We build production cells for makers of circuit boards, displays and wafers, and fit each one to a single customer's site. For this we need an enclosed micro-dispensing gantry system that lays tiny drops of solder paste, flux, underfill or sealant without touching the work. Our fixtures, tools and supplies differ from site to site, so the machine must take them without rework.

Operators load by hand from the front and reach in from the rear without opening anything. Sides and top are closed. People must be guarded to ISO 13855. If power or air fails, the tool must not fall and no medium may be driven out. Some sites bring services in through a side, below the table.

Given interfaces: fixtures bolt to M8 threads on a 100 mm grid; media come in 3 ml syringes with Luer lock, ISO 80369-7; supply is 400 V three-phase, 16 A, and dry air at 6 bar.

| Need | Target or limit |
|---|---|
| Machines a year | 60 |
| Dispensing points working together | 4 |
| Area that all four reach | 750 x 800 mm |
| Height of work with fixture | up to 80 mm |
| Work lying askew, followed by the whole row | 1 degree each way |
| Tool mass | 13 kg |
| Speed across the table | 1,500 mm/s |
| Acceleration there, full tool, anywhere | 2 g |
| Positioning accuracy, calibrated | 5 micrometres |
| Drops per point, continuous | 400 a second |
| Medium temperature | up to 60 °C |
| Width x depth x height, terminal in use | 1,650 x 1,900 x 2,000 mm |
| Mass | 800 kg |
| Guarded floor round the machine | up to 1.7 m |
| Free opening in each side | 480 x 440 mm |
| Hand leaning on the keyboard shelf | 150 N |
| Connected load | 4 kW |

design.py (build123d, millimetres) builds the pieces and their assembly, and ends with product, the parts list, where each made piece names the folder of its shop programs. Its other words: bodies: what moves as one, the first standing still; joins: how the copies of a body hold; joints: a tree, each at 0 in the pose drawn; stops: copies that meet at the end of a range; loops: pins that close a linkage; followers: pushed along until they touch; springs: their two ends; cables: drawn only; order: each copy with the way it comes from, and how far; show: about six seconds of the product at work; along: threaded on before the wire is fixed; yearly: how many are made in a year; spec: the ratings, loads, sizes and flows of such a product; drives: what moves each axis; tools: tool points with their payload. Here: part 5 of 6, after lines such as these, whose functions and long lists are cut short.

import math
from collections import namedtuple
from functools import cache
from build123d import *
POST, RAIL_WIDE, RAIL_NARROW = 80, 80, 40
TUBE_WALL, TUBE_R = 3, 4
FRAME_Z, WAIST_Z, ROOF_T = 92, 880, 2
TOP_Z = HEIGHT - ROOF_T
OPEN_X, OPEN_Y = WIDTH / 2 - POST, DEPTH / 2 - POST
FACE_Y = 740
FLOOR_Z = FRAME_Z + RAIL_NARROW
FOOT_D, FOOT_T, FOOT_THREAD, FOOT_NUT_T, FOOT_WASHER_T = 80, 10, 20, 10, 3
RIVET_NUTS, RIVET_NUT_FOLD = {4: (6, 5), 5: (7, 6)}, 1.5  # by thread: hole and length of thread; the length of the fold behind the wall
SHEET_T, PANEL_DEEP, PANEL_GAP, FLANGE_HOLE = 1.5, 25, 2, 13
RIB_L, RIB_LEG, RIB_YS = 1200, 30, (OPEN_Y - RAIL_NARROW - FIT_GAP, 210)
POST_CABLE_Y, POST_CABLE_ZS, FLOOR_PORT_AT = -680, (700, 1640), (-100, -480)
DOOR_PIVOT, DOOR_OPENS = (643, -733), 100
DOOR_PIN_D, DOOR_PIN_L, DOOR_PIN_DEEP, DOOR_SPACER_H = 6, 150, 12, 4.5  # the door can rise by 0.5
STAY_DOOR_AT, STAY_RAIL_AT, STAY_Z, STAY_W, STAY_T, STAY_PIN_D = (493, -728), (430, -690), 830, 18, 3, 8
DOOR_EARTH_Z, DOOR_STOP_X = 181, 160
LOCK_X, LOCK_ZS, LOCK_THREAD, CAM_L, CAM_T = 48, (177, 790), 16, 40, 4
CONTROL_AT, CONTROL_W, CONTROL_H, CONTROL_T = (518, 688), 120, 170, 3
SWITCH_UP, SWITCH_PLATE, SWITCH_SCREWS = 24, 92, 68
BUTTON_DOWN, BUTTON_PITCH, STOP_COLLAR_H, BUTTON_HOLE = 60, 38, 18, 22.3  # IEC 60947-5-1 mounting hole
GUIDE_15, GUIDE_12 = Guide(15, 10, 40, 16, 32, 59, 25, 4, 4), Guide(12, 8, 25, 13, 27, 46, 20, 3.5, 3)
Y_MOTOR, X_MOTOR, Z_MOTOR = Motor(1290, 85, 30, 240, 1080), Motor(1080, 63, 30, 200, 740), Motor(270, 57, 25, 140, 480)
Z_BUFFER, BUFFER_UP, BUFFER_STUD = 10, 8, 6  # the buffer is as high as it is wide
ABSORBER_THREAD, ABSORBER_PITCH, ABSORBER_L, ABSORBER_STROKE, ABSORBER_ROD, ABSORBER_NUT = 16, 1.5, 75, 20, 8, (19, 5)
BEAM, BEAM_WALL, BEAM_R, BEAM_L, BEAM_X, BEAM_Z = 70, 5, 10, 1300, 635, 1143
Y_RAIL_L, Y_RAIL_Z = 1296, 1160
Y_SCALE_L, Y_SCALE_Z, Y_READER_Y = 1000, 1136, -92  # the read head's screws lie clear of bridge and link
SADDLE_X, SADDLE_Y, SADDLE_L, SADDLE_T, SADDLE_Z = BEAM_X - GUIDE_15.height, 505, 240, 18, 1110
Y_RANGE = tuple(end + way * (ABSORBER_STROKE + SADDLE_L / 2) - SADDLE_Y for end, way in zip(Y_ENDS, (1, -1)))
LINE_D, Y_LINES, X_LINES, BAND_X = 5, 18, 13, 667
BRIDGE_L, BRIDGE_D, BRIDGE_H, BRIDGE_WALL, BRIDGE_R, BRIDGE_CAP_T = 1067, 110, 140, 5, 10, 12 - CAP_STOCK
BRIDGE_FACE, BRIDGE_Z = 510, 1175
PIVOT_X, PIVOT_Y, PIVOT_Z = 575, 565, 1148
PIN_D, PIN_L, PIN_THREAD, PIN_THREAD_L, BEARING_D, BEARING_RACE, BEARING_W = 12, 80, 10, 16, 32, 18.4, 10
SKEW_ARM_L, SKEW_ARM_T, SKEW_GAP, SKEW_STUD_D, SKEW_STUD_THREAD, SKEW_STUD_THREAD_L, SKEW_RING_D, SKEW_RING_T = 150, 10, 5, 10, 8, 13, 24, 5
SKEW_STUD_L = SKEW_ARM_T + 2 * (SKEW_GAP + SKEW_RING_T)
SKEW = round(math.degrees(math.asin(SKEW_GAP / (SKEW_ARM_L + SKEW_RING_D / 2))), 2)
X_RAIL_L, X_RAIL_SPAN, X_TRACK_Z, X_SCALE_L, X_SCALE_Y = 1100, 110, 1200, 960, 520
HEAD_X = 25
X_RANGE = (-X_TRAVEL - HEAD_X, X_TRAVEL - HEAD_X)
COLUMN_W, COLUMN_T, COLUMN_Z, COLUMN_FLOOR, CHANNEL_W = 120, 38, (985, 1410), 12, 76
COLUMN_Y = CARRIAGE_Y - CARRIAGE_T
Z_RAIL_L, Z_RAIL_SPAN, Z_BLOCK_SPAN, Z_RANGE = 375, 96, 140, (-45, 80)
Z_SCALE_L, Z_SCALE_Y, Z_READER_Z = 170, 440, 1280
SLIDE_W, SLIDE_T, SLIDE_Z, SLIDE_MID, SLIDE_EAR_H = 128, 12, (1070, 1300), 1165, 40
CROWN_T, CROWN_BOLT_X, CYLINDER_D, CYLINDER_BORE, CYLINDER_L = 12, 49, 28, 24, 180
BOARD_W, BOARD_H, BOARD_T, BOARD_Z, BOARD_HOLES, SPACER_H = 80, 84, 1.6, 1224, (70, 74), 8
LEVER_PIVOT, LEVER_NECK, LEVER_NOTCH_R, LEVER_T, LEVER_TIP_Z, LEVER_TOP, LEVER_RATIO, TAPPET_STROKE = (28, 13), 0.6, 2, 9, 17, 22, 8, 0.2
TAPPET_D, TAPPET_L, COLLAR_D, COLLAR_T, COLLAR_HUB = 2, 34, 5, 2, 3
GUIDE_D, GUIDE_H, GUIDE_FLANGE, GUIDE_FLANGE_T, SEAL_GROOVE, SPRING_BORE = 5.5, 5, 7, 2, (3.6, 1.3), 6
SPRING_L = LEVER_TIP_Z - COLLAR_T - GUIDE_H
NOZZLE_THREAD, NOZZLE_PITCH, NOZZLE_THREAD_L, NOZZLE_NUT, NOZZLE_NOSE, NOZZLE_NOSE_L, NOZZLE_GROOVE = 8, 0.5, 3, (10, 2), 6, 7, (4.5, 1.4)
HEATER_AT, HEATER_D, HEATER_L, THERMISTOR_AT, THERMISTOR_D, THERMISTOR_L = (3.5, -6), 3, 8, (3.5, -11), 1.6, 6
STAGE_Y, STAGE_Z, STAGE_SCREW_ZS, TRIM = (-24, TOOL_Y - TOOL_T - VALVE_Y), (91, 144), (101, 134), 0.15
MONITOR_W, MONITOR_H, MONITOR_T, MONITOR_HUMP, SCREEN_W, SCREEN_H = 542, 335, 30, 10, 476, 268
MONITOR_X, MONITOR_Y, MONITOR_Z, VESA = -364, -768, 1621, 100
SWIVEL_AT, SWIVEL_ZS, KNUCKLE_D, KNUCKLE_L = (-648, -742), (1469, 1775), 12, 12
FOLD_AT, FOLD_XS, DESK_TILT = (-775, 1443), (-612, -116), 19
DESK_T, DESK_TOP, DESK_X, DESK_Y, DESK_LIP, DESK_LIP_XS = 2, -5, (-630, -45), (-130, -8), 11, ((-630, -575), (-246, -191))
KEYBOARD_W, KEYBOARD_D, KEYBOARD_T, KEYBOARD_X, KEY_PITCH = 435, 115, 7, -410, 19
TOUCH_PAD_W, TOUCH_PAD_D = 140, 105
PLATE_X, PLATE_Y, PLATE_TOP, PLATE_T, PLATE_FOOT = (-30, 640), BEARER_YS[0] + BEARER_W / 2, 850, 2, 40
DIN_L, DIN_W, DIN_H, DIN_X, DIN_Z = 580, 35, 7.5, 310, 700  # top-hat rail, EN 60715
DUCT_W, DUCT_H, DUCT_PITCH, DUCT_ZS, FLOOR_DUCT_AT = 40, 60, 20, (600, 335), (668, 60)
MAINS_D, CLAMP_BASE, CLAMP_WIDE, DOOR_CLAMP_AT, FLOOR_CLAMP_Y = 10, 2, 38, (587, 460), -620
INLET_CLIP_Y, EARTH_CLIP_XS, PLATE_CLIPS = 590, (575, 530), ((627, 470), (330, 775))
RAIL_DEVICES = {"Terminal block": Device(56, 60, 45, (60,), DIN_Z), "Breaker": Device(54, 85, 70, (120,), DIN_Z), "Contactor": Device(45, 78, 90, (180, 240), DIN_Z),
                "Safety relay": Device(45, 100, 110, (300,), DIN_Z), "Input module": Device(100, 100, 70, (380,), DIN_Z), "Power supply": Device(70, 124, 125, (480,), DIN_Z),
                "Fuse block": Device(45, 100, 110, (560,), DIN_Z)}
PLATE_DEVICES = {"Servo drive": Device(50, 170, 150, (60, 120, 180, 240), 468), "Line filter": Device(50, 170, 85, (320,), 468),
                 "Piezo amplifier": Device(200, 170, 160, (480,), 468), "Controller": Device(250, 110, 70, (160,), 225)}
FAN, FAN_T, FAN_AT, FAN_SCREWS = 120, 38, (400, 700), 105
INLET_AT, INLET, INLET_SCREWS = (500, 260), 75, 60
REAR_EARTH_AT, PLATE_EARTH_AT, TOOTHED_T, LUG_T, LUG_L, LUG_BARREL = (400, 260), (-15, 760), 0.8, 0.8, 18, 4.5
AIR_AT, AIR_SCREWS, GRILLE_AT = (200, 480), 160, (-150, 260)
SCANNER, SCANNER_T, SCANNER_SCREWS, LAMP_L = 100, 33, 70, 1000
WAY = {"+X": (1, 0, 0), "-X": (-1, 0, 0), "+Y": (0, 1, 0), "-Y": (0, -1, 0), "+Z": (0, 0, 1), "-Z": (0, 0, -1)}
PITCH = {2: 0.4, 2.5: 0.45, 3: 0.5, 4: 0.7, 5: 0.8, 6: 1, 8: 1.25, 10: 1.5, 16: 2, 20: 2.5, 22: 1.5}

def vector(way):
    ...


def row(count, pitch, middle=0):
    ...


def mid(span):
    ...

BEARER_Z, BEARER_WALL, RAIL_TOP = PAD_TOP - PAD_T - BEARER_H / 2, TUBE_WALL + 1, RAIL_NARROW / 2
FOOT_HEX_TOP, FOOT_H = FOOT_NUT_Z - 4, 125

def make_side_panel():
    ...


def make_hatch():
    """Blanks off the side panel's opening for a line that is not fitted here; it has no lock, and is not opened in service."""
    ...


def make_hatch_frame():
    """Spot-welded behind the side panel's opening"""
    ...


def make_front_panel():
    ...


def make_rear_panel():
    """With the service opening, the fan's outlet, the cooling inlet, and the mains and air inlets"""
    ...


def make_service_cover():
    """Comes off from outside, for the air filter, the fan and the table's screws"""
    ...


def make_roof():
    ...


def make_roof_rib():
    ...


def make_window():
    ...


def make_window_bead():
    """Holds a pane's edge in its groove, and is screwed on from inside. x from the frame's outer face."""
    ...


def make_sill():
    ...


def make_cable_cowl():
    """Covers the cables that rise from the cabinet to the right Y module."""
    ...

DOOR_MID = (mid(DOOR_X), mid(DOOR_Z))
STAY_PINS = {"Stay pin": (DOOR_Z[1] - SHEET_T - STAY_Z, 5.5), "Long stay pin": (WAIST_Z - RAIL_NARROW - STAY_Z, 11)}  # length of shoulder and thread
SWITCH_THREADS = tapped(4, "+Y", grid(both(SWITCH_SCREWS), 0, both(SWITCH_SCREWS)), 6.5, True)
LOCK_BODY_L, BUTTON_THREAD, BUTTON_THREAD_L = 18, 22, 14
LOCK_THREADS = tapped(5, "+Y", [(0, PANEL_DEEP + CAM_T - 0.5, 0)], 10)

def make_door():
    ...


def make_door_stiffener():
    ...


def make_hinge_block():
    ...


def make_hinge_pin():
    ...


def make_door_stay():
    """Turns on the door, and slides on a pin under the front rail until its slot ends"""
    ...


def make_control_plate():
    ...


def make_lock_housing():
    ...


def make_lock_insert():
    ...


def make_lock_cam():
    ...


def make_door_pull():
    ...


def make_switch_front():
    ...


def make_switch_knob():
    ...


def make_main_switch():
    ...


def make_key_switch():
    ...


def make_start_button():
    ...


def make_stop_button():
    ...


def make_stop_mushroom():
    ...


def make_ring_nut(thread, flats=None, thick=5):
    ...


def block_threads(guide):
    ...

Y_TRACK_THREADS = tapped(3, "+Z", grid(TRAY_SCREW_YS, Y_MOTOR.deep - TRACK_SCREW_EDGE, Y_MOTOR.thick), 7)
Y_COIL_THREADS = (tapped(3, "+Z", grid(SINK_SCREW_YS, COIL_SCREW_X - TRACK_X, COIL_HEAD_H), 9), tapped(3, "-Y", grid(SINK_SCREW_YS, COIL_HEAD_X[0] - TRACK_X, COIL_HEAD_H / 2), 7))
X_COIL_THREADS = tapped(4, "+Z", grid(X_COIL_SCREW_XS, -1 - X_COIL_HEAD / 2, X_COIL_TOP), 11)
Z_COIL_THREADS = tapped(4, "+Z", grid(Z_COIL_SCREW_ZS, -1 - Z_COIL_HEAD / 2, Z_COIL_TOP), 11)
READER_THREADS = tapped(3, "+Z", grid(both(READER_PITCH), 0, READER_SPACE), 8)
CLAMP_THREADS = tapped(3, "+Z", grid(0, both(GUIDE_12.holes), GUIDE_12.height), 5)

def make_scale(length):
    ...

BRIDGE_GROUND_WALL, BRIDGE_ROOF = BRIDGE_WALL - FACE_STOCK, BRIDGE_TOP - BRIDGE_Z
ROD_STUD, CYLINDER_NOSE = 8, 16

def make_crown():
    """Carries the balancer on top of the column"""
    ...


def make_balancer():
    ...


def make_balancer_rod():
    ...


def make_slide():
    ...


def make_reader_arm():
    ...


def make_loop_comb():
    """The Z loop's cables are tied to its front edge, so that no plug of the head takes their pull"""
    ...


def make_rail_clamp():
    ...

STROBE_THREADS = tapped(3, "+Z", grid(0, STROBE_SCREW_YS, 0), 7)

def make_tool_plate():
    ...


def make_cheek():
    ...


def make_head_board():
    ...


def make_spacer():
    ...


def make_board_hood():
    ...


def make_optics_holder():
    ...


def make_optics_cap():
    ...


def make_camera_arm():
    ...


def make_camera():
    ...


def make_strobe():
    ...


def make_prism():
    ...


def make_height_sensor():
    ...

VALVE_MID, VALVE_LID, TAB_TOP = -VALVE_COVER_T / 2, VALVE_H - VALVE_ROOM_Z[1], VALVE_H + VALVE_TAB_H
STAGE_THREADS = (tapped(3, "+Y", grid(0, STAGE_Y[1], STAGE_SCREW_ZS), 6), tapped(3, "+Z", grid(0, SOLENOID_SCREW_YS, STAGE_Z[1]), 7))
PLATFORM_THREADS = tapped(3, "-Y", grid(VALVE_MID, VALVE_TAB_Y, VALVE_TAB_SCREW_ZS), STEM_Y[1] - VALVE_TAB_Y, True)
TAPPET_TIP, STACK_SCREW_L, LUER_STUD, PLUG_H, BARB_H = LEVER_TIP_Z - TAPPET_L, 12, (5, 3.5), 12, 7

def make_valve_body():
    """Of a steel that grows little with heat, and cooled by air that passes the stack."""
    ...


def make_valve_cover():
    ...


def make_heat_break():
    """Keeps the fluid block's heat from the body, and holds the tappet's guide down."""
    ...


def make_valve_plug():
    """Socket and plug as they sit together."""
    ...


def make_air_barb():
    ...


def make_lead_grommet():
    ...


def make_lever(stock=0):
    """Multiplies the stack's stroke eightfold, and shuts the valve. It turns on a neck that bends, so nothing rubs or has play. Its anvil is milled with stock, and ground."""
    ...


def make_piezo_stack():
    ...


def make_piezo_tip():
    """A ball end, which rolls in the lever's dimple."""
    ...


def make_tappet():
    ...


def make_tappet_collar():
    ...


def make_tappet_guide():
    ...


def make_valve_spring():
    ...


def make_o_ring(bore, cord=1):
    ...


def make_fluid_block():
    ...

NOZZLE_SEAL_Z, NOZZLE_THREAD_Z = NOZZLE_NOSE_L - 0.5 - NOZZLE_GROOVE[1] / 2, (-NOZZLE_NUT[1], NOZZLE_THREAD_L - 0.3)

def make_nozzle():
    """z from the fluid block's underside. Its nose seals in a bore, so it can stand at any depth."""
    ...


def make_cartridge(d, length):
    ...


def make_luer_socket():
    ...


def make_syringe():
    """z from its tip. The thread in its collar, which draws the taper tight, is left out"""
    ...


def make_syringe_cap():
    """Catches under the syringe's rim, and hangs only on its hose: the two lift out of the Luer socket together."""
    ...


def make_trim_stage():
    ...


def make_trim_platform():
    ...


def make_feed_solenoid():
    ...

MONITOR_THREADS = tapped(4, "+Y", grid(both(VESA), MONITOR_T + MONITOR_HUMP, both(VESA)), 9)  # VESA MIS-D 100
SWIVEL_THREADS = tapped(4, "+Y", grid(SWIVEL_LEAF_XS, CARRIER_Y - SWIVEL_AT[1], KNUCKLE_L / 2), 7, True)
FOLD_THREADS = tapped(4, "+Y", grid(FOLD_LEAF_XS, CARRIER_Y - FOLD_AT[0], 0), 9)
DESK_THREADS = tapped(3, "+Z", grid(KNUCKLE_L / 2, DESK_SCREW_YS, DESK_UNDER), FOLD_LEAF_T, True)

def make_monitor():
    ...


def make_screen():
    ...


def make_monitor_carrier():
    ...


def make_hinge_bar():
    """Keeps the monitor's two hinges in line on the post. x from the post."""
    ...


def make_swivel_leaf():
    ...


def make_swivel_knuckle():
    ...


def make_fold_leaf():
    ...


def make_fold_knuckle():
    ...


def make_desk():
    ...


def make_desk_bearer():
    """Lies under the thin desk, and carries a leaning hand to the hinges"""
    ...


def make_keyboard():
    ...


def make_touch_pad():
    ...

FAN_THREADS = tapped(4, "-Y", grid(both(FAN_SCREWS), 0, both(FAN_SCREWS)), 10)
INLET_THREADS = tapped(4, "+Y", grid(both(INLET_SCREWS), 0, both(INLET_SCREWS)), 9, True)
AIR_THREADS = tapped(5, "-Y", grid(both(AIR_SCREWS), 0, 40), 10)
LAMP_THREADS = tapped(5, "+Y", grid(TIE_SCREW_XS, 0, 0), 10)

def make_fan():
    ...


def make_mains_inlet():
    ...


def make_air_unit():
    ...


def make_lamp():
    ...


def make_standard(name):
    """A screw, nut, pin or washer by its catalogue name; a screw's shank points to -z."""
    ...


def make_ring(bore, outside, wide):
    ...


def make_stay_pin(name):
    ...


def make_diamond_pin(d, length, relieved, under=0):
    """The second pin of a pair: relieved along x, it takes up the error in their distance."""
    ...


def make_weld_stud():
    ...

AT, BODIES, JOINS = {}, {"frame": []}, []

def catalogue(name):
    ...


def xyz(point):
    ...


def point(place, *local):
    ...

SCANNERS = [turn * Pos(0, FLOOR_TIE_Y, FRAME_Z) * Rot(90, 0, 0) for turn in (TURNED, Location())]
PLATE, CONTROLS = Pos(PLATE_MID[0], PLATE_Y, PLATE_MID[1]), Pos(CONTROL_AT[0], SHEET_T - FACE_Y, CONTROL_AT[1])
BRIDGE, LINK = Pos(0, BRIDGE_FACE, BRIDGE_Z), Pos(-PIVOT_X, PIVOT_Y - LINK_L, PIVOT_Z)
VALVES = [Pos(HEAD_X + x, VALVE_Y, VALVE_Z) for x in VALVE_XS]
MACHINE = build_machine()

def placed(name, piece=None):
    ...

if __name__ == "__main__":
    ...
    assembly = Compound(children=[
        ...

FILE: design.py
        *placed("Z scale", make_scale(Z_SCALE_L)),  # Z scale
        *placed("Crown", make_crown()),  # Crown
        *placed("Rail clamp", make_rail_clamp()),  # Rail clamp
        *placed("Slide", make_slide()),  # Slide
        *placed("Reader arm", make_reader_arm()),  # Reader arm
        *placed("Loop comb", make_loop_comb()),  # Loop comb
        *placed("Balancer", make_balancer()),  # Balancer
        *placed("Balancer rod", make_balancer_rod()),  # Balancer rod
        *placed("Diamond pin 6x20", make_diamond_pin(6, 20, 9)),  # Diamond pin 6x20
        *placed("Tool plate", make_tool_plate()),  # Tool plate
        *placed("Valve body", make_valve_body()),  # Valve body
        *placed("Lead grommet", make_lead_grommet()),  # Lead grommet
        *placed("Lever", make_lever()),  # Lever
        *placed("Piezo tip", make_piezo_tip()),  # Piezo tip
        *placed("Piezo stack", make_piezo_stack()),  # Piezo stack
        *placed("Valve plug", make_valve_plug()),  # Valve plug
        *placed("Air barb", make_air_barb()),  # Air barb
        *placed("Tappet", make_tappet()),  # Tappet
        *placed("Tappet collar", make_tappet_collar()),  # Tappet collar
        *placed("Valve spring", make_valve_spring()),  # Valve spring
        *placed("Heat break", make_heat_break()),  # Heat break
        *placed("Tappet guide", make_tappet_guide()),  # Tappet guide
        *placed("Fluid block", make_fluid_block()),  # Fluid block
        *placed("Tappet seal", make_o_ring(TAPPET_D)),  # Tappet seal
        *placed("Channel plug", make_standard("ISO4026 M3x3")),  # Channel plug
        *placed("Luer socket", make_luer_socket()),  # Luer socket
        *placed("Heater", make_cartridge(HEATER_D, HEATER_L)),  # Heater
        *placed("Thermistor", make_cartridge(THERMISTOR_D, THERMISTOR_L)),  # Thermistor
        *placed("Nozzle seal", make_o_ring(NOZZLE_GROOVE[0])),  # Nozzle seal
        *placed("Nozzle", make_nozzle()),  # Nozzle
        *placed("Nozzle nut", make_ring_nut(NOZZLE_THREAD, *NOZZLE_NUT)),  # Nozzle nut
        *placed("Valve cover", make_valve_cover()),  # Valve cover
        *placed("Syringe", make_syringe()),  # Syringe
        *placed("Trim stage", make_trim_stage()),  # Trim stage
        *placed("Trim platform", make_trim_platform()),  # Trim platform
        *placed("Syringe cap", make_syringe_cap()),  # Syringe cap
        *placed("Feed solenoid", make_feed_solenoid()),  # Feed solenoid
        *placed("Optics holder", make_optics_holder()),  # Optics holder
        *placed("Strobe", make_strobe()),  # Strobe
        *placed("Prism", make_prism()),  # Prism
        *placed("Optics cap", make_optics_cap()),  # Optics cap
        *placed("Camera arm", make_camera_arm()),  # Camera arm
        *placed("Camera", make_camera()),  # Camera
        *placed("Cheek", make_cheek()),  # Cheek
        *placed("Height sensor", make_height_sensor()),  # Height sensor
        *placed("Board spacer", make_spacer()),  # Board spacer
        *placed("Head board", make_head_board()),  # Head board
        *placed("Board hood", make_board_hood()),  # Board hood
        *placed("Sill", make_sill()),  # Sill
        *placed("Cable cowl", make_cable_cowl()),  # Cable cowl
        *placed("Door", make_door()),  # Door
        *placed("Door stiffener", make_door_stiffener()),  # Door stiffener
        *placed("Door pull", make_door_pull()),  # Door pull
        *placed("Hinge block", make_hinge_block()),  # Hinge block
        *placed("Door stay", make_door_stay()),  # Door stay
        *placed("Stay pin", make_stay_pin("Stay pin")),  # Stay pin
        *placed("Long stay pin", make_stay_pin("Long stay pin")),  # Long stay pin
        *placed("Lock housing", make_lock_housing()),  # Lock housing
        *placed("Lock insert", make_lock_insert()),  # Lock insert
        *placed("Lock ring", make_ring_nut(LOCK_THREAD)),  # Lock ring
        *placed("Lock cam", make_lock_cam()),  # Lock cam
        *placed("Control plate", make_control_plate()),  # Control plate
        *placed("Switch front", make_switch_front()),  # Switch front
        *placed("Switch knob", make_switch_knob()),  # Switch knob
        *placed("Main switch", make_main_switch()),  # Main switch
        *placed("Key switch", make_key_switch()),  # Key switch
        *placed("Button ring", make_ring_nut(BUTTON_THREAD)),  # Button ring
        *placed("Start button", make_start_button()),  # Start button
        *placed("Stop button", make_stop_button()),  # Stop button
        *placed("Stop mushroom", make_stop_mushroom()),  # Stop mushroom
        *placed("Hinge pin", make_hinge_pin()),  # Hinge pin
        *placed("Door spacer", make_ring(DOOR_PIN_D + 0.4, 2 * DOOR_PIN_D, DOOR_SPACER_H)),  # Door spacer
        *placed("Rear panel", make_rear_panel()),  # Rear panel
        *placed("Fan", make_fan()),  # Fan
        *placed("Mains inlet", make_mains_inlet()),  # Mains inlet
        *placed("Air unit", make_air_unit()),  # Air unit
        *placed("Front panel", make_front_panel()),  # Front panel
        *placed("Side panel", make_side_panel()),  # Side panel
        *placed("Hatch frame", make_hatch_frame()),  # Hatch frame
        *placed("Hatch", make_hatch()),  # Hatch
        *placed("Weld stud", make_weld_stud()),  # Weld stud
        *placed("Window bead", make_window_bead()),  # Window bead
        *placed("Window", make_window()),  # Window
        *placed("Service cover", make_service_cover()),  # Service cover
        *placed("Roof", make_roof()),  # Roof
        *placed("Roof rib", make_roof_rib()),  # Roof rib
        *placed("Lamp", make_lamp()),  # Lamp
        *placed("Monitor carrier", make_monitor_carrier()),  # Monitor carrier
        *placed("Monitor", make_monitor()),  # Monitor
        *placed("Screen", make_screen()),  # Screen
        *placed("Swivel leaf", make_swivel_leaf()),  # Swivel leaf
        *placed("Swivel knuckle", make_swivel_knuckle()),  # Swivel knuckle
        *placed("Hinge bar", make_hinge_bar()),  # Hinge bar
        *placed("Fold leaf", make_fold_leaf()),  # Fold leaf

        *placed("Fold knuckle", make_fold_knuckle()),  # Fold knuckle
        *placed("Desk bearer", make_desk_bearer()),  # Desk bearer
        *placed("Desk", make_desk()),  # Desk
        *placed("Keyboard", make_keyboard()),  # Keyboard
        *placed("Touch pad", make_touch_pad()),  # Touch pad
        *placed("Button screw M3x5"),  # Button screw M3x5
        *placed("Button screw M3x6"),  # Button screw M3x6
        *placed("Button screw M3x8"),  # Button screw M3x8
        *placed("Button screw M4x6"),  # Button screw M4x6
        *placed("Button screw M4x8"),  # Button screw M4x8
        *placed("Button screw M4x10"),  # Button screw M4x10
        *placed("Button screw M4x12"),  # Button screw M4x12
        *placed("Button screw M4x16"),  # Button screw M4x16
        *placed("Button screw M4x20"),  # Button screw M4x20
        *placed("Button screw M5x8"),  # Button screw M5x8
        *placed("Button screw M5x10"),  # Button screw M5x10
        *placed("Button screw M5x12"),  # Button screw M5x12
        *placed("Button screw M5x14"),  # Button screw M5x14
        *placed("Button screw M5x20"),  # Button screw M5x20
        *placed("Button screw M5x25"),  # Button screw M5x25
        *placed("Cap screw M2.5x8"),  # Cap screw M2.5x8
        *placed("Cap screw M2.5x16"),  # Cap screw M2.5x16
        *placed("Cap screw M3x10"),  # Cap screw M3x10
        *placed("Cap screw M3x12"),  # Cap screw M3x12
        *placed("Cap screw M3x16"),  # Cap screw M3x16
        *placed("Cap screw M3x20"),  # Cap screw M3x20
        *placed("Cap screw M3x25"),  # Cap screw M3x25
        *placed("Cap screw M3x30"),  # Cap screw M3x30
        *placed("Cap screw M3x45"),  # Cap screw M3x45
        *placed("Cap screw M4x10"),  # Cap screw M4x10
        *placed("Cap screw M4x14"),  # Cap screw M4x14
        *placed("Cap screw M4x16"),  # Cap screw M4x16
        *placed("Cap screw M4x20"),  # Cap screw M4x20
        *placed("Cap screw M4x30"),  # Cap screw M4x30
        *placed("Cap screw M5x16"),  # Cap screw M5x16
        *placed("Cap screw M5x25"),  # Cap screw M5x25
        *placed("Cap screw M5x30"),  # Cap screw M5x30
        *placed("Cap screw M5x35"),  # Cap screw M5x35
        *placed("Cap screw M6x16"),  # Cap screw M6x16
        *placed("Cap screw M8x20"),  # Cap screw M8x20
        *placed("Cap screw M10x30"),  # Cap screw M10x30
        *placed("Cap screw M10x40"),  # Cap screw M10x40
        *placed("Clinch nut M4"),  # Clinch nut M4
        *placed("Countersunk screw M2x6"),  # Countersunk screw M2x6
        *placed("Countersunk screw M3x8"),  # Countersunk screw M3x8
        *placed("Countersunk screw M3x10"),  # Countersunk screw M3x10
        *placed("Countersunk screw M3x12"),  # Countersunk screw M3x12
        *placed("Countersunk screw M4x20"),  # Countersunk screw M4x20
        *placed("Dowel 5x16"),  # Dowel 5x16
        *placed("Dowel 5x20"),  # Dowel 5x20
        *placed("Dowel 6x20"),  # Dowel 6x20
        *placed("Dowel 8x20"),  # Dowel 8x20
        *placed("Lock nut M5"),  # Lock nut M5
        *placed("Lock nut M6"),  # Lock nut M6
        *placed("Lock nut M20"),  # Lock nut M20
        *placed("Nut M4"),  # Nut M4
        *placed("Nut M6"),  # Nut M6
        *placed("Nut M10"),  # Nut M10
        *placed("Rivet 4x3"),  # Rivet 4x3
        *placed("Set screw M4x6"),  # Set screw M4x6
        *placed("Set screw M6x12"),  # Set screw M6x12
        *placed("Standoff M3x10"),  # Standoff M3x10
        *placed("Thrust washer M6"),  # Thrust washer M6
        *placed("Washer M5"),  # Washer M5
        *placed("Washer M10"),  # Washer M10
        *placed("Washer M20"),  # Washer M20
    ])

# ---------------------------------------------------------------- product

S235, DC01, DX51D, O1 = "mild steel S235", "steel DC01", "galvanised steel DX51D", "tool steel O1"
SS303, SS316, SS430 = "stainless steel 303", "stainless steel 316", "stainless steel 430"
AL6061, AL5052 = "aluminium 6061-T6", "aluminium 5052-H32"
FRAME_GREY, PANEL_GREY, NICKEL, SLATE, ORANGE, BLACK = "#c4c6c7 paint", "#7f8a8f paint", "#c9d3d6 nickel", "#34424a anodised aluminium", "#e0703a anodised aluminium", "#17181a anodised aluminium"
MADE = {
    (S235, FRAME_GREY): ("Post", "Monitor post", "Foot plate", "Side rail", "Bottom rail", "Front rail", "Rear rail", "Tie", "Floor tie", "Bearer", "Table pad"),
    (DC01, PANEL_GREY): ("Side panel", "Hatch", "Hatch frame", "Front panel", "Rear panel", "Service cover", "Door", "Door stiffener"),
    (DC01, "#6e7070 paint"): ("Roof", "Roof rib"),
    (DX51D, "zinc steel"): ("Floor", "Mounting plate", "Table liner", "Door stay"),
    (S235, NICKEL): ("Table", "Pedestal", "Rear pedestal", "Pedestal web", "Beam", "Track bed", "End plate", "Rear end plate", "Bridge", "Bridge cap", "Left bridge cap"),
    (AL6061, "aluminium"): ("Window bead", "Sill", "Hinge block", "Stop block", "Absorber block", "Saddle", "Fork", "Link", "Bridge eye", "Skew eye", "End block", "Side heat sink",
                            "Top heat sink", "Carriage", "Reader bracket", "Column", "Crown", "Slide", "Optics holder", "Monitor carrier", "Hinge bar"),
    (AL6061, BLACK): ("Desk bearer",),
    (AL6061, ORANGE): ("Tool plate",),
    (SS430, "#e0703a paint"): ("Valve body", "Valve cover"),
    ("phenolic laminate", "#6b4a2b plastic"): ("Heat break",),
    (AL6061, SLATE): ("Cheek", "Camera arm"),
    (AL5052, "aluminium"): ("Band tray", "Band clamp", "Cable mast", "Reader arm", "Loop comb", "Board hood"),
    (AL5052, ORANGE): ("Optics cap",),
    (AL5052, SLATE): ("Band shelf",),
    (AL5052, BLACK): ("Control plate", "Desk"),
    (SS303, "stainless"): ("Hinge pin", "Outer sleeve", "Inner sleeve", "Pivot spacer", "Pivot bush", "Tappet collar"),
    (SS316, "stainless"): ("Fluid block",),
    (O1, "blackened steel"): ("Lever",),
    ("phosphor bronze", "bronze"): ("Tappet guide",),
    ("stainless steel 304", "stainless"): ("Valve spring",),
    ("PC", "#8f8884 clear"): ("Window",),
    ("PA12", "#34424a plastic"): ("Cable cowl",),
    ("rubber NBR", "#34424a rubber"): ("Band mat",),
    ("FR4", "green plastic"): ("Head board",),
}


def nuts(*groups):
    """The tapped holes of a bought unit."""
    return [{"male": False, "d": h.d, "pitch": h.pitch, "from": list(p), "to": xyz(Vector(p) - vector(h.way) * h.depth)} for h in groups for p in h.points]


def stud(d, start, end, male=True, pitch=None):
    return [{"male": male, "d": d, "pitch": pitch or PITCH[d], "from": list(start), "to": list(end)}]


def shoulder_thread(d, shoulder, length):
    return stud(d, (0, 0, -shoulder), (0, 0, -shoulder - length))


def bought(name, finish, material, grams, threads=()):
    return {"bought": name, "finish": finish, "material": material, "grams": grams, **({"threads": threads} if threads else {})}


DARK, LIGHT, POTTED, STEEL = "#17181a plastic", "#b9bdc0 plastic", "#34424a plastic", "steel"
Y_GUIDE, X_GUIDE, Z_GUIDE = (f"preloaded miniature linear guide, size {size}, {length} long, two blocks" for size, length in ((15, Y_RAIL_L), (15, X_RAIL_L), (12, Z_RAIL_L)))
Y_DRIVE, X_DRIVE, Z_DRIVE = (f"ironless linear motor, {m.peak // 4} N rated, {m.peak} N peak, with thermistor" for m in (Y_MOTOR, X_MOTOR, Z_MOTOR))
LOCK, HANDLE, STOP = "quarter-turn lock with wave washer, square drive", "padlockable rotary handle with detent and brass inserts, 92 mm", "emergency stop button, 22 mm, two contacts"
TERMINAL, SWIVEL, FOLD = "21.5 inch touch monitor 24 V 25 W, brass inserts", "torque hinge 3 N m with stops", "torque hinge 2 N m with stops for 20 N m"
CYLINDER, STAGE = "low-friction air cylinder, 24 bore, 140 stroke, ball-jointed rod", "piezo flexure stage 150 V, 0.3 mm travel"
PIEZO, BEARING = "piezo stack actuator 7 x 7 x 36, 150 V, 0.040 mm, 1800 N, with thermistor, steel cap and ball tip", "angular-contact ball bearing 7201 B, 12 x 32 x 10, matched for preload"
BOUGHT = {
    "Foot": bought("levelling foot M20, 80 mm pad with non-slip sole", "stainless", STEEL, 900, stud(FOOT_THREAD, (0, 0, FOOT_HEX_TOP), (0, 0, FOOT_H))),
    **{name: bought(f"rivet nut M{d} with small countersunk head, for a wall of {wall}", "zinc steel", STEEL, d - 3,
                    stud(d, (0, 0, -wall - RIVET_NUT_FOLD), (0, 0, -wall - RIVET_NUT_FOLD - RIVET_NUTS[d][1]), False))
       for name, d, wall in (("Rivet nut M4", 4, TUBE_WALL), ("Rivet nut M5", 5, TUBE_WALL), ("Long rivet nut M5", 5, BEARER_WALL))},
    **{f"Diamond pin {size}": bought(f"diamond locating pin {size}, hardened, its shank ground to m6 as a dowel's", STEEL, STEEL, grams) for size, grams in (("8x20", 7), ("6x20", 4), ("5x20", 3), ("5x16", 2))},
    **{name: bought(f"snap-in cable bush 25 mm, for a wall of {wall}", DARK, "PA6", 2)
       for name, wall in (("Floor bush", SHEET_T), ("Cable bush", TUBE_WALL), ("Top bridge bush", BRIDGE_GROUND_WALL), ("Bridge bush", BRIDGE_WALL))},
    "Cable clamp": bought("self-adhesive cable clamp 38 x 10 with strap", LIGHT, "PA6", 4),
    "Cable clip": bought("self-adhesive cable clamp 10 x 10 with strap", LIGHT, "PA6", 2),
    "Weld stud": bought("weld stud ISO 13918 M6x10", STEEL, STEEL, 3, stud(6, (0, 0, 0.8), (0, 0, 10))),
    "Lock housing": bought(LOCK, "#3a3d40 paint", "zinc", 28, stud(LOCK_THREAD, (0, 0, 0), (0, LOCK_BODY_L, 0))),
    "Lock insert": bought(LOCK, "chrome", "zinc", 22, nuts(LOCK_THREADS)),
    "Lock ring": bought("lock nut M16", "zinc steel", STEEL, 8, stud(LOCK_THREAD, (0, 0, 0), (0, 0, 5), False)),
    "Lock cam": bought("cam 40 mm for quarter-turn lock", "zinc steel", STEEL, 24),
    "Door pull": bought("snap-in recessed pull", DARK, "ABS", 18),
    "Door spacer": bought("nylon spacer 6.4 x 12 x 4.5", LIGHT, "PA6", 0.4),
    **{name: bought(f"shoulder screw {STAY_PIN_D} x {shoulder:g}, M5", "blackened steel", STEEL, 8, shoulder_thread(5, shoulder, thread)) for name, (shoulder, thread) in STAY_PINS.items()},
    "Switch front": bought(HANDLE, "#8d9094 plastic", "PA6", 50, nuts(SWITCH_THREADS)),
    "Switch knob": bought(HANDLE, "#a4a7aa plastic", "PA6", 60),
    "Main switch": bought("switch disconnector 400 V 25 A, three poles", LIGHT, "PA6", 220),
    "Key switch": bought("key switch 22 mm 24 V", DARK, "PA6", 60, stud(BUTTON_THREAD, (0, 0, 0), (0, BUTTON_THREAD_L, 0))),
    "Start button": bought("lit push button 22 mm 24 V", "#63c132 plastic", "PA6", 35, stud(BUTTON_THREAD, (0, 0, 0), (0, BUTTON_THREAD_L, 0))),
    "Stop button": bought(STOP, "#e8c62c plastic", "PA6", 45, stud(BUTTON_THREAD, (0, 0, 0), (0, BUTTON_THREAD_L, 0))),
    "Stop mushroom": bought(STOP, "#e0341e plastic", "PA6", 12),
    "Button ring": bought("ring nut M22x1.5", DARK, "PA6", 2, stud(BUTTON_THREAD, (0, 0, 0), (0, 0, 5), False)),
    "Y rail": bought(Y_GUIDE, "stainless", STEEL, 1350),
    "Y block": bought(Y_GUIDE, "stainless", STEEL, 95, nuts(block_threads(GUIDE_15))),
    "X rail": bought(X_GUIDE, "stainless", STEEL, 1140),
    "X block": bought(X_GUIDE, "stainless", STEEL, 95, nuts(block_threads(GUIDE_15))),
    "Z rail": bought(Z_GUIDE, "stainless", STEEL, 240),
    "Z block": bought(Z_GUIDE, "stainless", STEEL, 55, nuts(block_threads(GUIDE_12))),
    "Y magnet track": bought(Y_DRIVE, NICKEL, STEEL, 18000, nuts(Y_TRACK_THREADS)),
    "Y coil": bought(Y_DRIVE, POTTED, "copper", 750, nuts(*Y_COIL_THREADS)),
    "X magnet track": bought(X_DRIVE, NICKEL, STEEL, 11500),
    "X coil": bought(X_DRIVE, POTTED, "copper", 520, nuts(X_COIL_THREADS)),
    "Z magnet track": bought(Z_DRIVE, NICKEL, STEEL, 2000),
    "Z coil": bought(Z_DRIVE, POTTED, "copper", 355, nuts(Z_COIL_THREADS)),
    **{f"{axis} scale": bought(f"self-adhesive steel tape scale, {length} long", "stainless", STEEL, round(length / 55)) for axis, length in zip("YXZ", (Y_SCALE_L, X_SCALE_L, Z_SCALE_L))},
    "Read head": bought("optical encoder read head 5 V, 0.1 micrometre, with limit sensors", DARK, "aluminium", 12, nuts(READER_THREADS)),
    "Limit magnet": bought("self-adhesive limit magnet for the read head, 12 x 6 x 2", "nickel", STEEL, 1),
    "Z buffer": bought("hard rubber buffer 10 x 10 with M4 stud", "black rubber", "rubber NR", 2, stud(4, (0, 0, 0), (0, 0, -BUFFER_STUD))),
    "Shock absorber": bought("hydraulic shock absorber M16x1.5, 20 stroke, 75 J as an emergency stop", "stainless", STEEL, 95,
                             stud(ABSORBER_THREAD, (0, 0, 0), (0, 0, -ABSORBER_L), pitch=ABSORBER_PITCH)),
    "Absorber nut": bought("thin nut M16x1.5, 19 across flats", "stainless", STEEL, 5, stud(ABSORBER_THREAD, (0, 0, 0), (0, 0, ABSORBER_NUT[1]), False, ABSORBER_PITCH)),
    "Buffer ring": bought("buffer ring 9.7 x 24 x 5, 90 Shore A", "black rubber", "TPU", 2),
    "Skew stud": bought("shoulder screw ISO 7379 10 x 30, M8", "blackened steel", STEEL, 32, shoulder_thread(SKEW_STUD_THREAD, SKEW_STUD_L, SKEW_STUD_THREAD_L)),
    "Pivot bolt": bought("shoulder screw ISO 7379 12 h8 x 80, M10", "blackened steel", STEEL, 95, shoulder_thread(PIN_THREAD, PIN_L, PIN_THREAD_L)),
    "Y band grip": bought(f"strain relief, moulded on a flat band of {Y_LINES} cables and hoses", DARK, "PBT-GF30", 22),
    "X band grip": bought(f"strain relief, moulded on a flat band of {X_LINES} cables and hoses", DARK, "PBT-GF30", 17),
    "Bearing outer ring": bought(BEARING, STEEL, STEEL, 27),
    "Bearing inner ring": bought(BEARING, STEEL, STEEL, 10),
    "Rail clamp": bought("spring-applied rail clamp 250 N, size 12, released by air", NICKEL, STEEL, 90, nuts(CLAMP_THREADS)),
    "Balancer": bought(CYLINDER, "aluminium", "aluminium", 130, stud(CYLINDER_NOSE, (0, 0, 0), (0, 0, -CROWN_T))),
    "Balancer rod": bought(CYLINDER, "stainless", STEEL, 60, stud(5, (0, 0, 0), (0, 0, -ROD_STUD))),
    "Piezo stack": bought(PIEZO, "#2f6b46 plastic", "ceramic", 14),
    "Piezo tip": bought(PIEZO, STEEL, STEEL, 0.5),
    "Tappet": bought("ground zirconia pin 2 x 34", "#eeeae0 plastic", "ceramic", 0.6),
    "Valve plug": bought("keyed miniature plug with its panel socket M6, eight poles, 200 V", "nickel", "brass C360", 3, stud(6, (0, 0, 0), (0, 0, 1 - VALVE_LID))),
    "Air barb": bought("hose barb M3 with sealing coat, for a hose of 3 x 2", "nickel", "brass C360", 0.4, stud(3, (0, 0, 0), (0, 0, -3))),
    "Channel plug": bought("screw plug M3x3 with sealing coat", "stainless", SS316, 0.1, stud(3, (0, 0, 0), (0, 0, -3))),
    "Nozzle seal": {"bought": "ORING 4.5x1", "material": "rubber FKM"},
    "Tappet seal": {"bought": "ORING 2x1", "material": "rubber FKM"},
    "Nozzle": bought("jet nozzle 0.3 mm with carbide seat, M8x0.5", "blackened steel", SS316, 2.5, stud(NOZZLE_THREAD, *[(0, 0, z) for z in NOZZLE_THREAD_Z], pitch=NOZZLE_PITCH)),
    "Nozzle nut": bought("thin nut M8x0.5, 10 across flats", "stainless", SS316, 0.6, stud(NOZZLE_THREAD, (0, 0, 0), (0, 0, NOZZLE_NUT[1]), False, NOZZLE_PITCH)),
    "Luer socket": bought("female Luer lock fitting ISO 80369-7, M5 with sealing coat", "stainless", SS316, 2.2, stud(LUER_STUD[0], (0, 0, 0), (0, 0, -LUER_STUD[1]))),
    "Heater": bought("PTC cartridge heater 24 V 5 W, self-limiting at 80 C, with thermal fuse", "stainless", "stainless steel 304", 0.3),
    "Thermistor": bought("NTC thermistor probe 10 k, 1.6 x 6", "stainless", "stainless steel 304", 0.1),
    "Lead grommet": bought("push-in silicone grommet 3.6 mm", "black rubber", "silicone", 0.1),
    "Syringe": bought("dispensing syringe 3 ml with piston, Luer lock", "#e9b08c plastic", "PP", 3),
    "Syringe cap": bought("snap-on air cap for 3 ml syringe, with FKM O-ring and push-in socket for a 3 mm hose", "#e6eaec plastic", "acetal (POM)", 4),
    "Trim stage": bought(STAGE, "aluminium", "aluminium", 95, nuts(*STAGE_THREADS)),
    "Trim platform": bought(STAGE, "aluminium", "aluminium", 22, nuts(PLATFORM_THREADS)),
    "Feed solenoid": bought("3/2 solenoid valve 24 V 1 W, vents when off", LIGHT, "PBT-GF30", 40),
    "Camera": bought("miniature camera 24 V 2 W with lens", "#34424a plastic", "aluminium", 55),
    "Strobe": bought("LED strobe 24 V 3 W with prism", "#34424a plastic", "aluminium", 70, nuts(STROBE_THREADS)),
    "Prism": bought("LED strobe 24 V 3 W with prism", "#34424a plastic", "glass", 20),
    "Height sensor": bought("laser height sensor 24 V", "stainless", "aluminium", 45),
    "Board spacer": bought("hexagon spacer M3x8, male and female", "brass", "brass C360", 1.5, stud(3, (0, 0, 0), (0, 0, -6)) + stud(3, (0, 0, SPACER_H), (0, 0, SPACER_H - 6), False)),
    "Monitor": bought(TERMINAL, DARK, "ABS", 4200, nuts(MONITOR_THREADS)),
    "Screen": bought(TERMINAL, "#cfcdcd plastic", "glass", 550),
    "Swivel leaf": bought(SWIVEL, "blackened steel", STEEL, 35),
    "Swivel knuckle": bought(SWIVEL, "blackened steel", STEEL, 40, nuts(SWIVEL_THREADS)),
    "Fold leaf": bought(FOLD, "stainless", "stainless steel 304", 65, nuts(FOLD_THREADS)),
    "Fold knuckle": bought(FOLD, "stainless", "stainless steel 304", 58, nuts(DESK_THREADS)),
    "Keyboard": bought("flat USB keyboard with adhesive pads", "#b4b4b6 plastic", "ABS", 400),
    "Touch pad": bought("USB touch pad with adhesive pads", "#2a3a44 plastic", "ABS", 110),
    "Top-hat rail": bought("top-hat rail EN 60715 35 x 7.5", "zinc steel", STEEL, 200),
    "Wiring duct": bought("slotted wiring duct 40 x 60", LIGHT, "PVC", 190),
    "Terminal block": bought("terminal block 400 V 32 A with earth terminals", LIGHT, "PA6", 120),
    "Breaker": bought("circuit breaker 400 V 16 A, three poles", LIGHT, "PA6", 370),
    "Contactor": bought("contactor 400 V 18 A, coil 24 V", LIGHT, "PA6", 350),
    "Safety relay": bought("safety relay 24 V, two channels, delayed outputs", "#e8c62c plastic", "PA6", 300),
    "Input module": bought("fieldbus input and output module 24 V, 16 + 16", LIGHT, "PC", 280),
    "Power supply": bought("power supply 230 V to 24 V 20 A", "aluminium", "aluminium", 1200),
    "Fuse block": bought("electronic fuse block 24 V, eight channels of 1 to 4 A", LIGHT, "PC", 200),
    "Servo drive": bought("servo drive 400 V, 3 A rated, 12 A peak, safe torque off and safely limited speed", "#3a3d40 paint", "aluminium", 1500),
    "Line filter": bought("line filter 400 V 16 A", "aluminium", "aluminium", 900),
    "Piezo amplifier": bought("piezo amplifier 230 V to 150 V, eight channels", "#3a3d40 paint", "aluminium", 4500),
    "Controller": bought("industrial computer 24 V 60 W", "#3a3d40 paint", "aluminium", 2200),
    "Earth lug": bought("ring terminal M4 for the earth wire, 2.5 mm2", "zinc steel", "copper", 1),
    "Toothed washer": bought("toothed lock washer DIN 6798 A4.3", "zinc steel", STEEL, 0.2),
    "Fan": bought("fan 24 V 5 W, 120 mm", DARK, "PBT-GF30", 250, nuts(FAN_THREADS)),
    "Mains inlet": bought("mains inlet plug IEC 60309 400 V 16 A", "#c0281e plastic", "PA6", 150, nuts(INLET_THREADS)),
    "Air unit": bought("air service unit 6 bar: filter, throttle, dump valve 24 V and two proportional regulators 24 V", LIGHT, "aluminium", 1700, nuts(AIR_THREADS)),
    "Guard scanner": bought("safety laser scanner 24 V 4 W, 3 m protective field, 50 mm resolution", DARK, "PC", 450),
    "Lamp": bought("LED bar 24 V 15 W", "#eaf6ff plastic", "aluminium", 400, nuts(LAMP_THREADS)),
}
PIECES = {name: {"folder": name.lower().replace(" ", "_"), "material": material, "finish": finish} for (material, finish), names in MADE.items() for name in names} | BOUGHT
PIECES |= {name: {"bought": catalogue(name)} for name in AT if name not in PIECES}


def joint(name, kind, on, moves, place, axis, span, **more):
    return {"name": name, "type": kind, "on": on, "moves": moves, "at": list(place), "axis": list(WAY[axis]), "range": list(span), **more}


def drive(name, fixed, moving, rated, peak, speed, **more):
    return {"joint": name, "by": [fixed, moving], "rated": rated, "peak": peak, "speed": speed, **more}


def forces(motor):
    return motor.peak // 4, motor.peak


Y_OFFSET = round(2 * PIVOT_X * math.sin(math.radians(SKEW)), 1)
LEVER_SWING = round(math.degrees(TAPPET_STROKE / LEVER_PIVOT[0]), 2)
JOINTS = [
    joint("y", "slide", "frame", "right saddle", (BEAM_X, SADDLE_Y, Y_RAIL_Z), "+Y", Y_RANGE),
    joint("y left", "slide", "right saddle", "left saddle", (-BEAM_X, SADDLE_Y, Y_RAIL_Z), "+Y", (-Y_OFFSET, Y_OFFSET), after={"y": mid(Y_RANGE)}),
    # The two Y motors turn the bridge; the link follows by 0.3 degrees
    joint("skew", "hinge", "right saddle", "bridge", (PIVOT_X, PIVOT_Y, PIVOT_Z), "+Z", (-SKEW, SKEW)),
    joint("relief", "hinge", "left saddle", "link", point(LINK, 0, 0, 0), "+Z", (-1, 1)),
    joint("x", "slide", "bridge", "carriage", (HEAD_X, BRIDGE_FACE, BRIDGE_Z), "+X", X_RANGE),
    joint("z", "slide", "carriage", "slide", (HEAD_X, COLUMN_Y - COLUMN_T, SLIDE_MID), "+Z", Z_RANGE),
    *[joint(f"lock {k}", "hinge", "door", f"lock {k}", (LOCK_X, -FACE_Y, z), "+Y", (0, 90), holds_by=[f"Lock housing-{k}", f"Lock insert-{k}"]) for k, z in enumerate(LOCK_ZS, 1)],
    joint("door", "hinge", "frame", "door", (*DOOR_PIVOT, DOOR_MID[1]), "+Z", (0, DOOR_OPENS), after={"lock 1": 90, "lock 2": 90}, holds_by="hand"),
    joint("stay", "hinge", "door", "stay", (*STAY_DOOR_AT, STAY_Z), "+Z", (-DOOR_OPENS - 10, 0)),
    joint("main switch", "hinge", "door", "switch knob", point(CONTROLS, 0, 0, SWITCH_UP), "+Y", (-90, 0), holds_by=["Switch front-1", "Switch knob-1"]),
    joint("swivel", "hinge", "frame", "monitor", (*SWIVEL_AT, MONITOR_Z), "+Z", (-90, 0), holds_by=["Swivel leaf-1", "Swivel knuckle-1"]),
    joint("fold", "hinge", "monitor", "desk", (MONITOR_X, *FOLD_AT), "+X", (-90 - DESK_TILT, 0), holds_by=["Fold leaf-1", "Fold knuckle-1"]),
]
# With a tool of 13 kg in place of this head, Y moves 67 kg, X 23.4 and Z 15: 3 g asks 1970 N of the two Y motors, 690 N of X and 440 N of Z.
# With that tool at an end of X, the near Y motor moves 43 kg, and the controller holds Y to 2.5 g.
# The balancer carries Z's 145 N at 3.4 bar, and without air the two rail clamps hold 500 N.
DRIVES = [
    drive("y", "Y magnet track-1", "Y coil-1", *forces(Y_MOTOR), 1500),
    drive("y left", "Y magnet track-2", "Y coil-2", *forces(Y_MOTOR), 1500, **{"with": "y"}),
    drive("x", "X magnet track-1", "X coil-1", *forces(X_MOTOR), 1500),
    drive("z", "Z magnet track-1", "Z coil-1", *forces(Z_MOTOR), 500, brake=True),
]
FOLLOWERS, SPRINGS = [], []
for k, valve in enumerate(VALVES, 1):
    JOINTS += [joint(f"trim {k}", "slide", "slide", f"valve {k}", point(valve, 0, 0, STAGE_Z[0]), "+Y", (-TRIM, TRIM)),
               joint(f"lever {k}", "hinge", f"valve {k}", f"lever {k}", point(valve, 0, *LEVER_PIVOT), "+X", (0, LEVER_SWING), flexes=f"Lever-{k}"),
               joint(f"tappet {k}", "slide", f"valve {k}", f"tappet {k}", point(valve, 0, 0, 0), "-Z", (0, TAPPET_STROKE))]
    DRIVES += [drive(f"trim {k}", f"Trim stage-{k}", f"Trim platform-{k}", 30, 60, 10), drive(f"lever {k}", f"Piezo stack-{k}", f"Piezo tip-{k}", 1.4, 6, 3600)]
    FOLLOWERS += [{"joint": f"tappet {k}", "between": [f"Tappet-{k}", f"Lever-{k}"], "toward": -1}]
    SPRINGS += [{"copy": f"Valve spring-{k}", "from": [f"valve {k}", point(valve, 0, 0, GUIDE_H)], "to": [f"tappet {k}", point(valve, 0, 0, GUIDE_H + SPRING_L)]}]
STOPS = [{"joint": name, "at": end, "between": pair} for name, end, pair in (
    ("y", Y_RANGE[0], ["Saddle-1", "Shock absorber-1"]), ("y", Y_RANGE[1], ["Saddle-1", "Shock absorber-5"]),
    ("x", X_RANGE[1], ["Carriage-1", "Shock absorber-3"]), ("x", X_RANGE[0], ["Carriage-1", "Shock absorber-4"]),
    ("y left", -Y_OFFSET, ["Skew eye-1", "Buffer ring-1"]), ("y left", Y_OFFSET, ["Skew eye-1", "Buffer ring-2"]),
    ("z", Z_RANGE[0], ["Z coil-1", "Z buffer-1"]), ("z", Z_RANGE[1], ["Z coil-1", "Z buffer-2"]),
    ("door", 0, ["Door-1", "Stop block-3"]), ("door", 0, ["Door-1", "Stop block-4"]), ("door", DOOR_OPENS, ["Door stay-1", "Long stay pin-1"]))]


def shots(swing):
    return {f"lever {k}": swing for k in range(1, len(VALVES) + 1)}


# ---------------------------------------------------------------- cables

MAINS, POWER, SIGNAL, EARTH, HOSE, LEAD, BAND = "#55585b plastic", "#d9772b plastic", "#6d4a9c plastic", "#5aa82a plastic", "#3a7fc1 plastic", "black rubber", "#5f8fa3 plastic"
CLEAR_HOSE = "#dfe6ea plastic"
CABLES, CORD, THIN_CORD, WIRE, WIRE_PITCH, SOCKET_PITCH, BEND = [], 4, 3, 0.8, 1.1, 2, 3.1
EARTH_LUGS = dict(zip(("plate", "frame", "bridge", "table", "tool", "door", "rear"), AT["Earth lug"]))


def cable(d, finish, *route):
    """A cable by its corners, which are rounded to three diameters. A body's name holds for the corners that follow it."""
    body, corners, through = "frame", [], []
    for item in route:
        if isinstance(item, str):
            body = item
        elif not corners or corners[-1][1] != Vector(*item):
            corners.append((body, Vector(*item)))
    legs = [b - a for (_, a), (_, b) in zip(corners, corners[1:])]
    for (body, p), before, after in zip(corners, legs[:1] + legs, legs + legs[-1:]):
        cut = BEND * d * math.tan(math.radians(before.get_angle(after)) / 2)
        ends = ((before, -cut), (after, cut)) if cut > 0.01 else ((after, 0),)
        through += [[body, xyz(p + leg.normalized() * reach), xyz(leg.normalized())] for leg, reach in ends]
    CABLES.append({"d": d, "finish": finish, "through": through})


def bunch(k, count):
    """Where the k-th of several cords lies in a bush: up to ten in a ring, the others inside it."""
    ring = min(count, 10)
    r, turn = (7, k / ring) if k < ring else (3, (k - ring) / (count - ring))
    return r * math.cos(math.tau * turn), r * math.sin(math.tau * turn)


def from_lug(name, *reaches):
    """The end of an earth lug's barrel, and points in line beyond it."""
    return [point(EARTH_LUGS[name], LUG_L + reach, 0, (LUG_BARREL - LUG_T) / 2) for reach in (0, *reaches)]


def into_duct(duct, lane, name, copy=0, slot=0):
    """From a device's terminals into a wiring duct."""
    device = (RAIL_DEVICES | PLATE_DEVICES)[name]
    x, y = device.xs[copy] + slot * DUCT_PITCH, PLATE_Y - 12 - (CORD + 0.5) * (lane % 9)
    return [(x, y, device.z + math.copysign(device.h / 2, duct - device.z)), (x, y, duct + CORD * (1.25 * (lane // 9) - 0.75))]


def along_floor(lane, way):
    """From a duct of the mounting plate, down into the floor's duct and through it."""
    x, z = FLOOR_DUCT_AT[0] + (CORD + 0.5) * (lane % 7 - 3), FLOOR_Z + SHEET_T + 7 + (CORD + 0.5) * (lane // 7)
    return [*way, (x, *way[1][1:]), (x, way[1][1], z), (x, FLOOR_DUCT_AT[1] + DIN_L / 2 + 40, z)]

def wire_cabinet():
    upper, lower = DUCT_ZS
    links = [(MAINS, ("Terminal block",), ("Breaker", 0, -1)), (MAINS, ("Breaker", 0, 1), ("Line filter", 0, -1)), (MAINS, ("Line filter",), ("Contactor",)),
             (MAINS, ("Contactor", 0, 1), ("Contactor", 1)), (MAINS, ("Line filter", 0, 1), ("Power supply",)), (MAINS, ("Line filter", 0, 1), ("Piezo amplifier",)),
             *[(MAINS, ("Contactor", 1, -1 if k != 3 else 1), ("Servo drive", k, -1 if k == 3 else 0)) for k in range(4)],
             (SIGNAL, ("Fuse block", 0, -1), ("Safety relay",)), (SIGNAL, ("Fuse block",), ("Input module",)),
             *[(SIGNAL, ("Safety relay", 0, -1), ("Contactor", k)) for k in range(2)], *[(SIGNAL, ("Safety relay",), ("Servo drive", k, 1)) for k in range(4)]]
    for lane, (finish, start, end) in enumerate(links):
        cable(CORD, finish, *into_duct(upper, lane, *start), *into_duct(upper, lane, *end)[::-1])
    cable(CORD, SIGNAL, *into_duct(upper, 27, "Power supply", 0, 1), *into_duct(upper, 27, "Fuse block", 0, -1)[::-1])
    for lane, start, end in ((18, ("Controller", 0, -2), ("Piezo amplifier", 0, -4)), *[(19 + k, ("Controller", 0, 3 * k - 4), ("Servo drive", k, 1)) for k in range(4)]):
        cable(CORD, SIGNAL, *into_duct(lower, lane, *start), *into_duct(lower, lane, *end)[::-1])

    def round_left(lane, *start):
        way = into_duct(upper, lane, *start)
        return way + [(-30, *way[1][1:])]

    computer = PLATE_DEVICES["Controller"]
    side = computer.xs[0] - computer.w / 2
    for lane, name in ((18, "Fuse block"), (19, "Input module")):
        way = round_left(lane, name)
        cable(CORD, SIGNAL, *way, (*way[-1][:2], computer.z), (side, way[-1][1], computer.z))

    # Through the floor to the scanners
    for k, scanner in enumerate(SCANNERS):
        way, (u, v) = round_left(22 + k, "Safety relay", 0, k - 1), bunch(k, len(SCANNERS))
        x, y, z = FLOOR_PORT_AT[0] + u, FLOOR_PORT_AT[1] + v, FRAME_Z - 8
        end_y = (y, point(scanner, 0, 0, -SCANNER / 2)[1])[k]
        cable(CORD, SIGNAL, *way, (x, y, upper - 60), (x, y, z), (x, end_y, z), (-SCANNER / 2, end_y, z))

    # Through the monitor's post to the monitor and the lamps
    low, high = POST_CABLE_ZS
    starts = [[(side, PLATE_Y - 40, computer.z), (-60, PLATE_Y - 40, computer.z), (-60, PLATE_Y - 40, upper)]]
    starts += [round_left(20 + k, "Fuse block", 0, k - 1) for k in range(2)]
    under, level, lamp_y = TOP_Z - RAIL_NARROW - 8, TOP_Z - RAIL_NARROW / 2, RIB_YS[1] + 10
    for k, start in enumerate(starts):
        u, v = bunch(k, len(starts))
        x, y = v - OPEN_X - POST / 2, POST_CABLE_Y + u
        out = 30 + 5 * k - OPEN_X
        ends = ([(out, y, high - v), (out, y, high - 90), "monitor", (-585, y, high - 90), (-585, MONITOR_Y + MONITOR_T, high - 90)],
                *[[(out, y, high - v), (out, y, under), (out, way * lamp_y, under), (-LAMP_L / 2 - 30, way * lamp_y, level), (-LAMP_L / 2, way * lamp_y, level)] for way in (-1, 1)])
        cable(CORD, LEAD, *start, (-500, y, low + v), (x, y, low + v), (x, y, high - v), *ends[k])
    desk = Pos(0, *FOLD_AT) * Rot(DESK_TILT, 0, 0)
    for x, back in ((KEYBOARD_X, DESK_Y[0] + KEYBOARD_D), (DESK_X[1] - 3 - TOUCH_PAD_W * 0.8, DESK_Y[0] - 2 + TOUCH_PAD_D)):
        cable(2, LEAD, "desk", point(desk, x, back, DESK_TOP + 2), point(desk, x, 6, DESK_TOP + 2), "monitor", (x, MONITOR_Y + 18, FOLD_AT[1]), (x, MONITOR_Y + 18, MONITOR_Z - MONITOR_H / 2))

    # Mains and controls hang in a bow between a clamp on the door and one on the floor
    lift, floor, block = CLAMP_BASE + MAINS_D / 2, FLOOR_Z + SHEET_T, RAIL_DEVICES["Terminal block"]

    def past_hinge(lane, y):
        x, sheet = DOOR_CLAMP_AT[0] + lane, SHEET_T + lift - FACE_Y
        return [(x, y, 600), (x, sheet, 520), (x, sheet, 410), "frame", (x, -650, 310), (x, -690, 220), (x, -690, floor + lift), (x, FLOOR_CLAMP_Y + 50, floor + lift)]

    x, back, z = point(CONTROLS, 0, CONTROL_T + 62, SWITCH_UP)
    feed, load = CLAMP_WIDE / 2 - MAINS_D / 2 - 0.5, CLAMP_WIDE / 2 - 1.5 * MAINS_D - 1
    (duct_x, duct_y), (inlet_x, inlet_z), over = FLOOR_DUCT_AT, INLET_AT, floor + 26
    cable(MAINS_D, MAINS, "door", (x - 14, back, z + 20), (x - 14, back + 40, z + 20), (DOOR_CLAMP_AT[0] + feed, back + 40, z + 20), *past_hinge(feed, back + 40),
          (duct_x + 20, -520, over), (duct_x + 20, -430, over), (duct_x, -330, over), (duct_x, duct_y + DIN_L / 2 + 70, over), (inlet_x, INLET_CLIP_Y - 60, floor + lift),
          (inlet_x, INLET_CLIP_Y + 50, floor + lift), (inlet_x, INLET_CLIP_Y + 50, inlet_z), (inlet_x, FACE_Y - 25, inlet_z))
    (up_x, _), (_, top_z) = PLATE_CLIPS
    cable(MAINS_D, MAINS, "door", (x + 8, back, z - 20), (x + 8, back + 40, z - 20), (DOOR_CLAMP_AT[0] + load, back + 40, z - 20), *past_hinge(load, back + 40),
          (up_x, -520, floor + lift), (up_x, PLATE_Y - lift, floor + lift), (up_x, PLATE_Y - lift, top_z), (block.xs[0] + 120, PLATE_Y - lift, top_z),
          (block.xs[0], PLATE_Y - 22, top_z), (block.xs[0], PLATE_Y - 22, block.z + block.h / 2))
    for k, dx in enumerate(row(3, BUTTON_PITCH)):
        x, y, z = point(CONTROLS, dx, 45, -BUTTON_DOWN)
        way, lane, y_out = into_duct(upper, 24 + k, "Safety relay", 0, 1), load - MAINS_D / 2 - (CORD + 0.5) * (k + 0.6), y + 36 - 5 * k
        cable(CORD, SIGNAL, "door", (x, y, z), (x, y_out, z), (DOOR_CLAMP_AT[0] + lane, y_out, z - 20), *past_hinge(lane, y_out)[1:],
              (PLATE_X[1] + 5, way[1][1], floor + 50), (PLATE_X[1] + 5, *way[1][1:]), *way[::-1])

    way = into_duct(upper, 2, "Terminal block", 0, -1)
    plate, frame, table, door, rear = (from_lug(name, 22) for name in ("plate", "frame", "table", "door", "rear"))
    (clip, x), low = EARTH_CLIP_XS, CLAMP_BASE + THIN_CORD / 2
    y = SHEET_T + low - FACE_Y
    cable(THIN_CORD, EARTH, "door", door[0], (clip + 28, *door[0][1:]), (clip + 14, y, DOOR_EARTH_Z), (x, y, DOOR_EARTH_Z), "frame", (x, -690, DOOR_EARTH_Z + 40), (x, -660, floor + low),
          (x, -560, floor + low), (-15, -560, floor + 2), (-15, *way[1][1:]), *way[::-1])
    x, y, z = block.xs[0] - DUCT_PITCH, PLATE_Y - 22, block.z + block.h / 2
    cable(THIN_CORD, EARTH, (x, y, z), (x, y, PLATE_EARTH_AT[1]), *plate[::-1])
    cable(THIN_CORD, EARTH, (x, y - 10, z), (x, y - 10, z + 20), (*frame[1][:2], z + 20), frame[0])
    cable(THIN_CORD, EARTH, (x + 8, y - 10, z), (x + 8, y - 10, z + 35), (table[1][0] - 15, table[1][1], z + 60), (table[1][0] - 15, *table[1][1:]), table[0])
    x, y, z = INLET_AT[0] - 14, FACE_Y - 25, INLET_AT[1]
    cable(THIN_CORD, EARTH, (x, y, z), (x, y - 20, z), (x - 25, y - 20, z), *rear[::-1])
    fan, air = FACE_Y - SHEET_T - FAN_T, FACE_Y - SHEET_T - 50
    for k, (source, x, y, z) in enumerate((("Fuse block", FAN_AT[0], fan, FAN_AT[1]), ("Safety relay", AIR_AT[0], air, AIR_AT[1]), ("Input module", AIR_AT[0] + 40, air, AIR_AT[1]))):
        way = along_floor(15 + k, into_duct(upper, 28 + k, source, 0, 1))
        cable(CORD, SIGNAL, *way, (x, y - 50, way[-1][2]), (x, y - 50, z), (x, y, z))
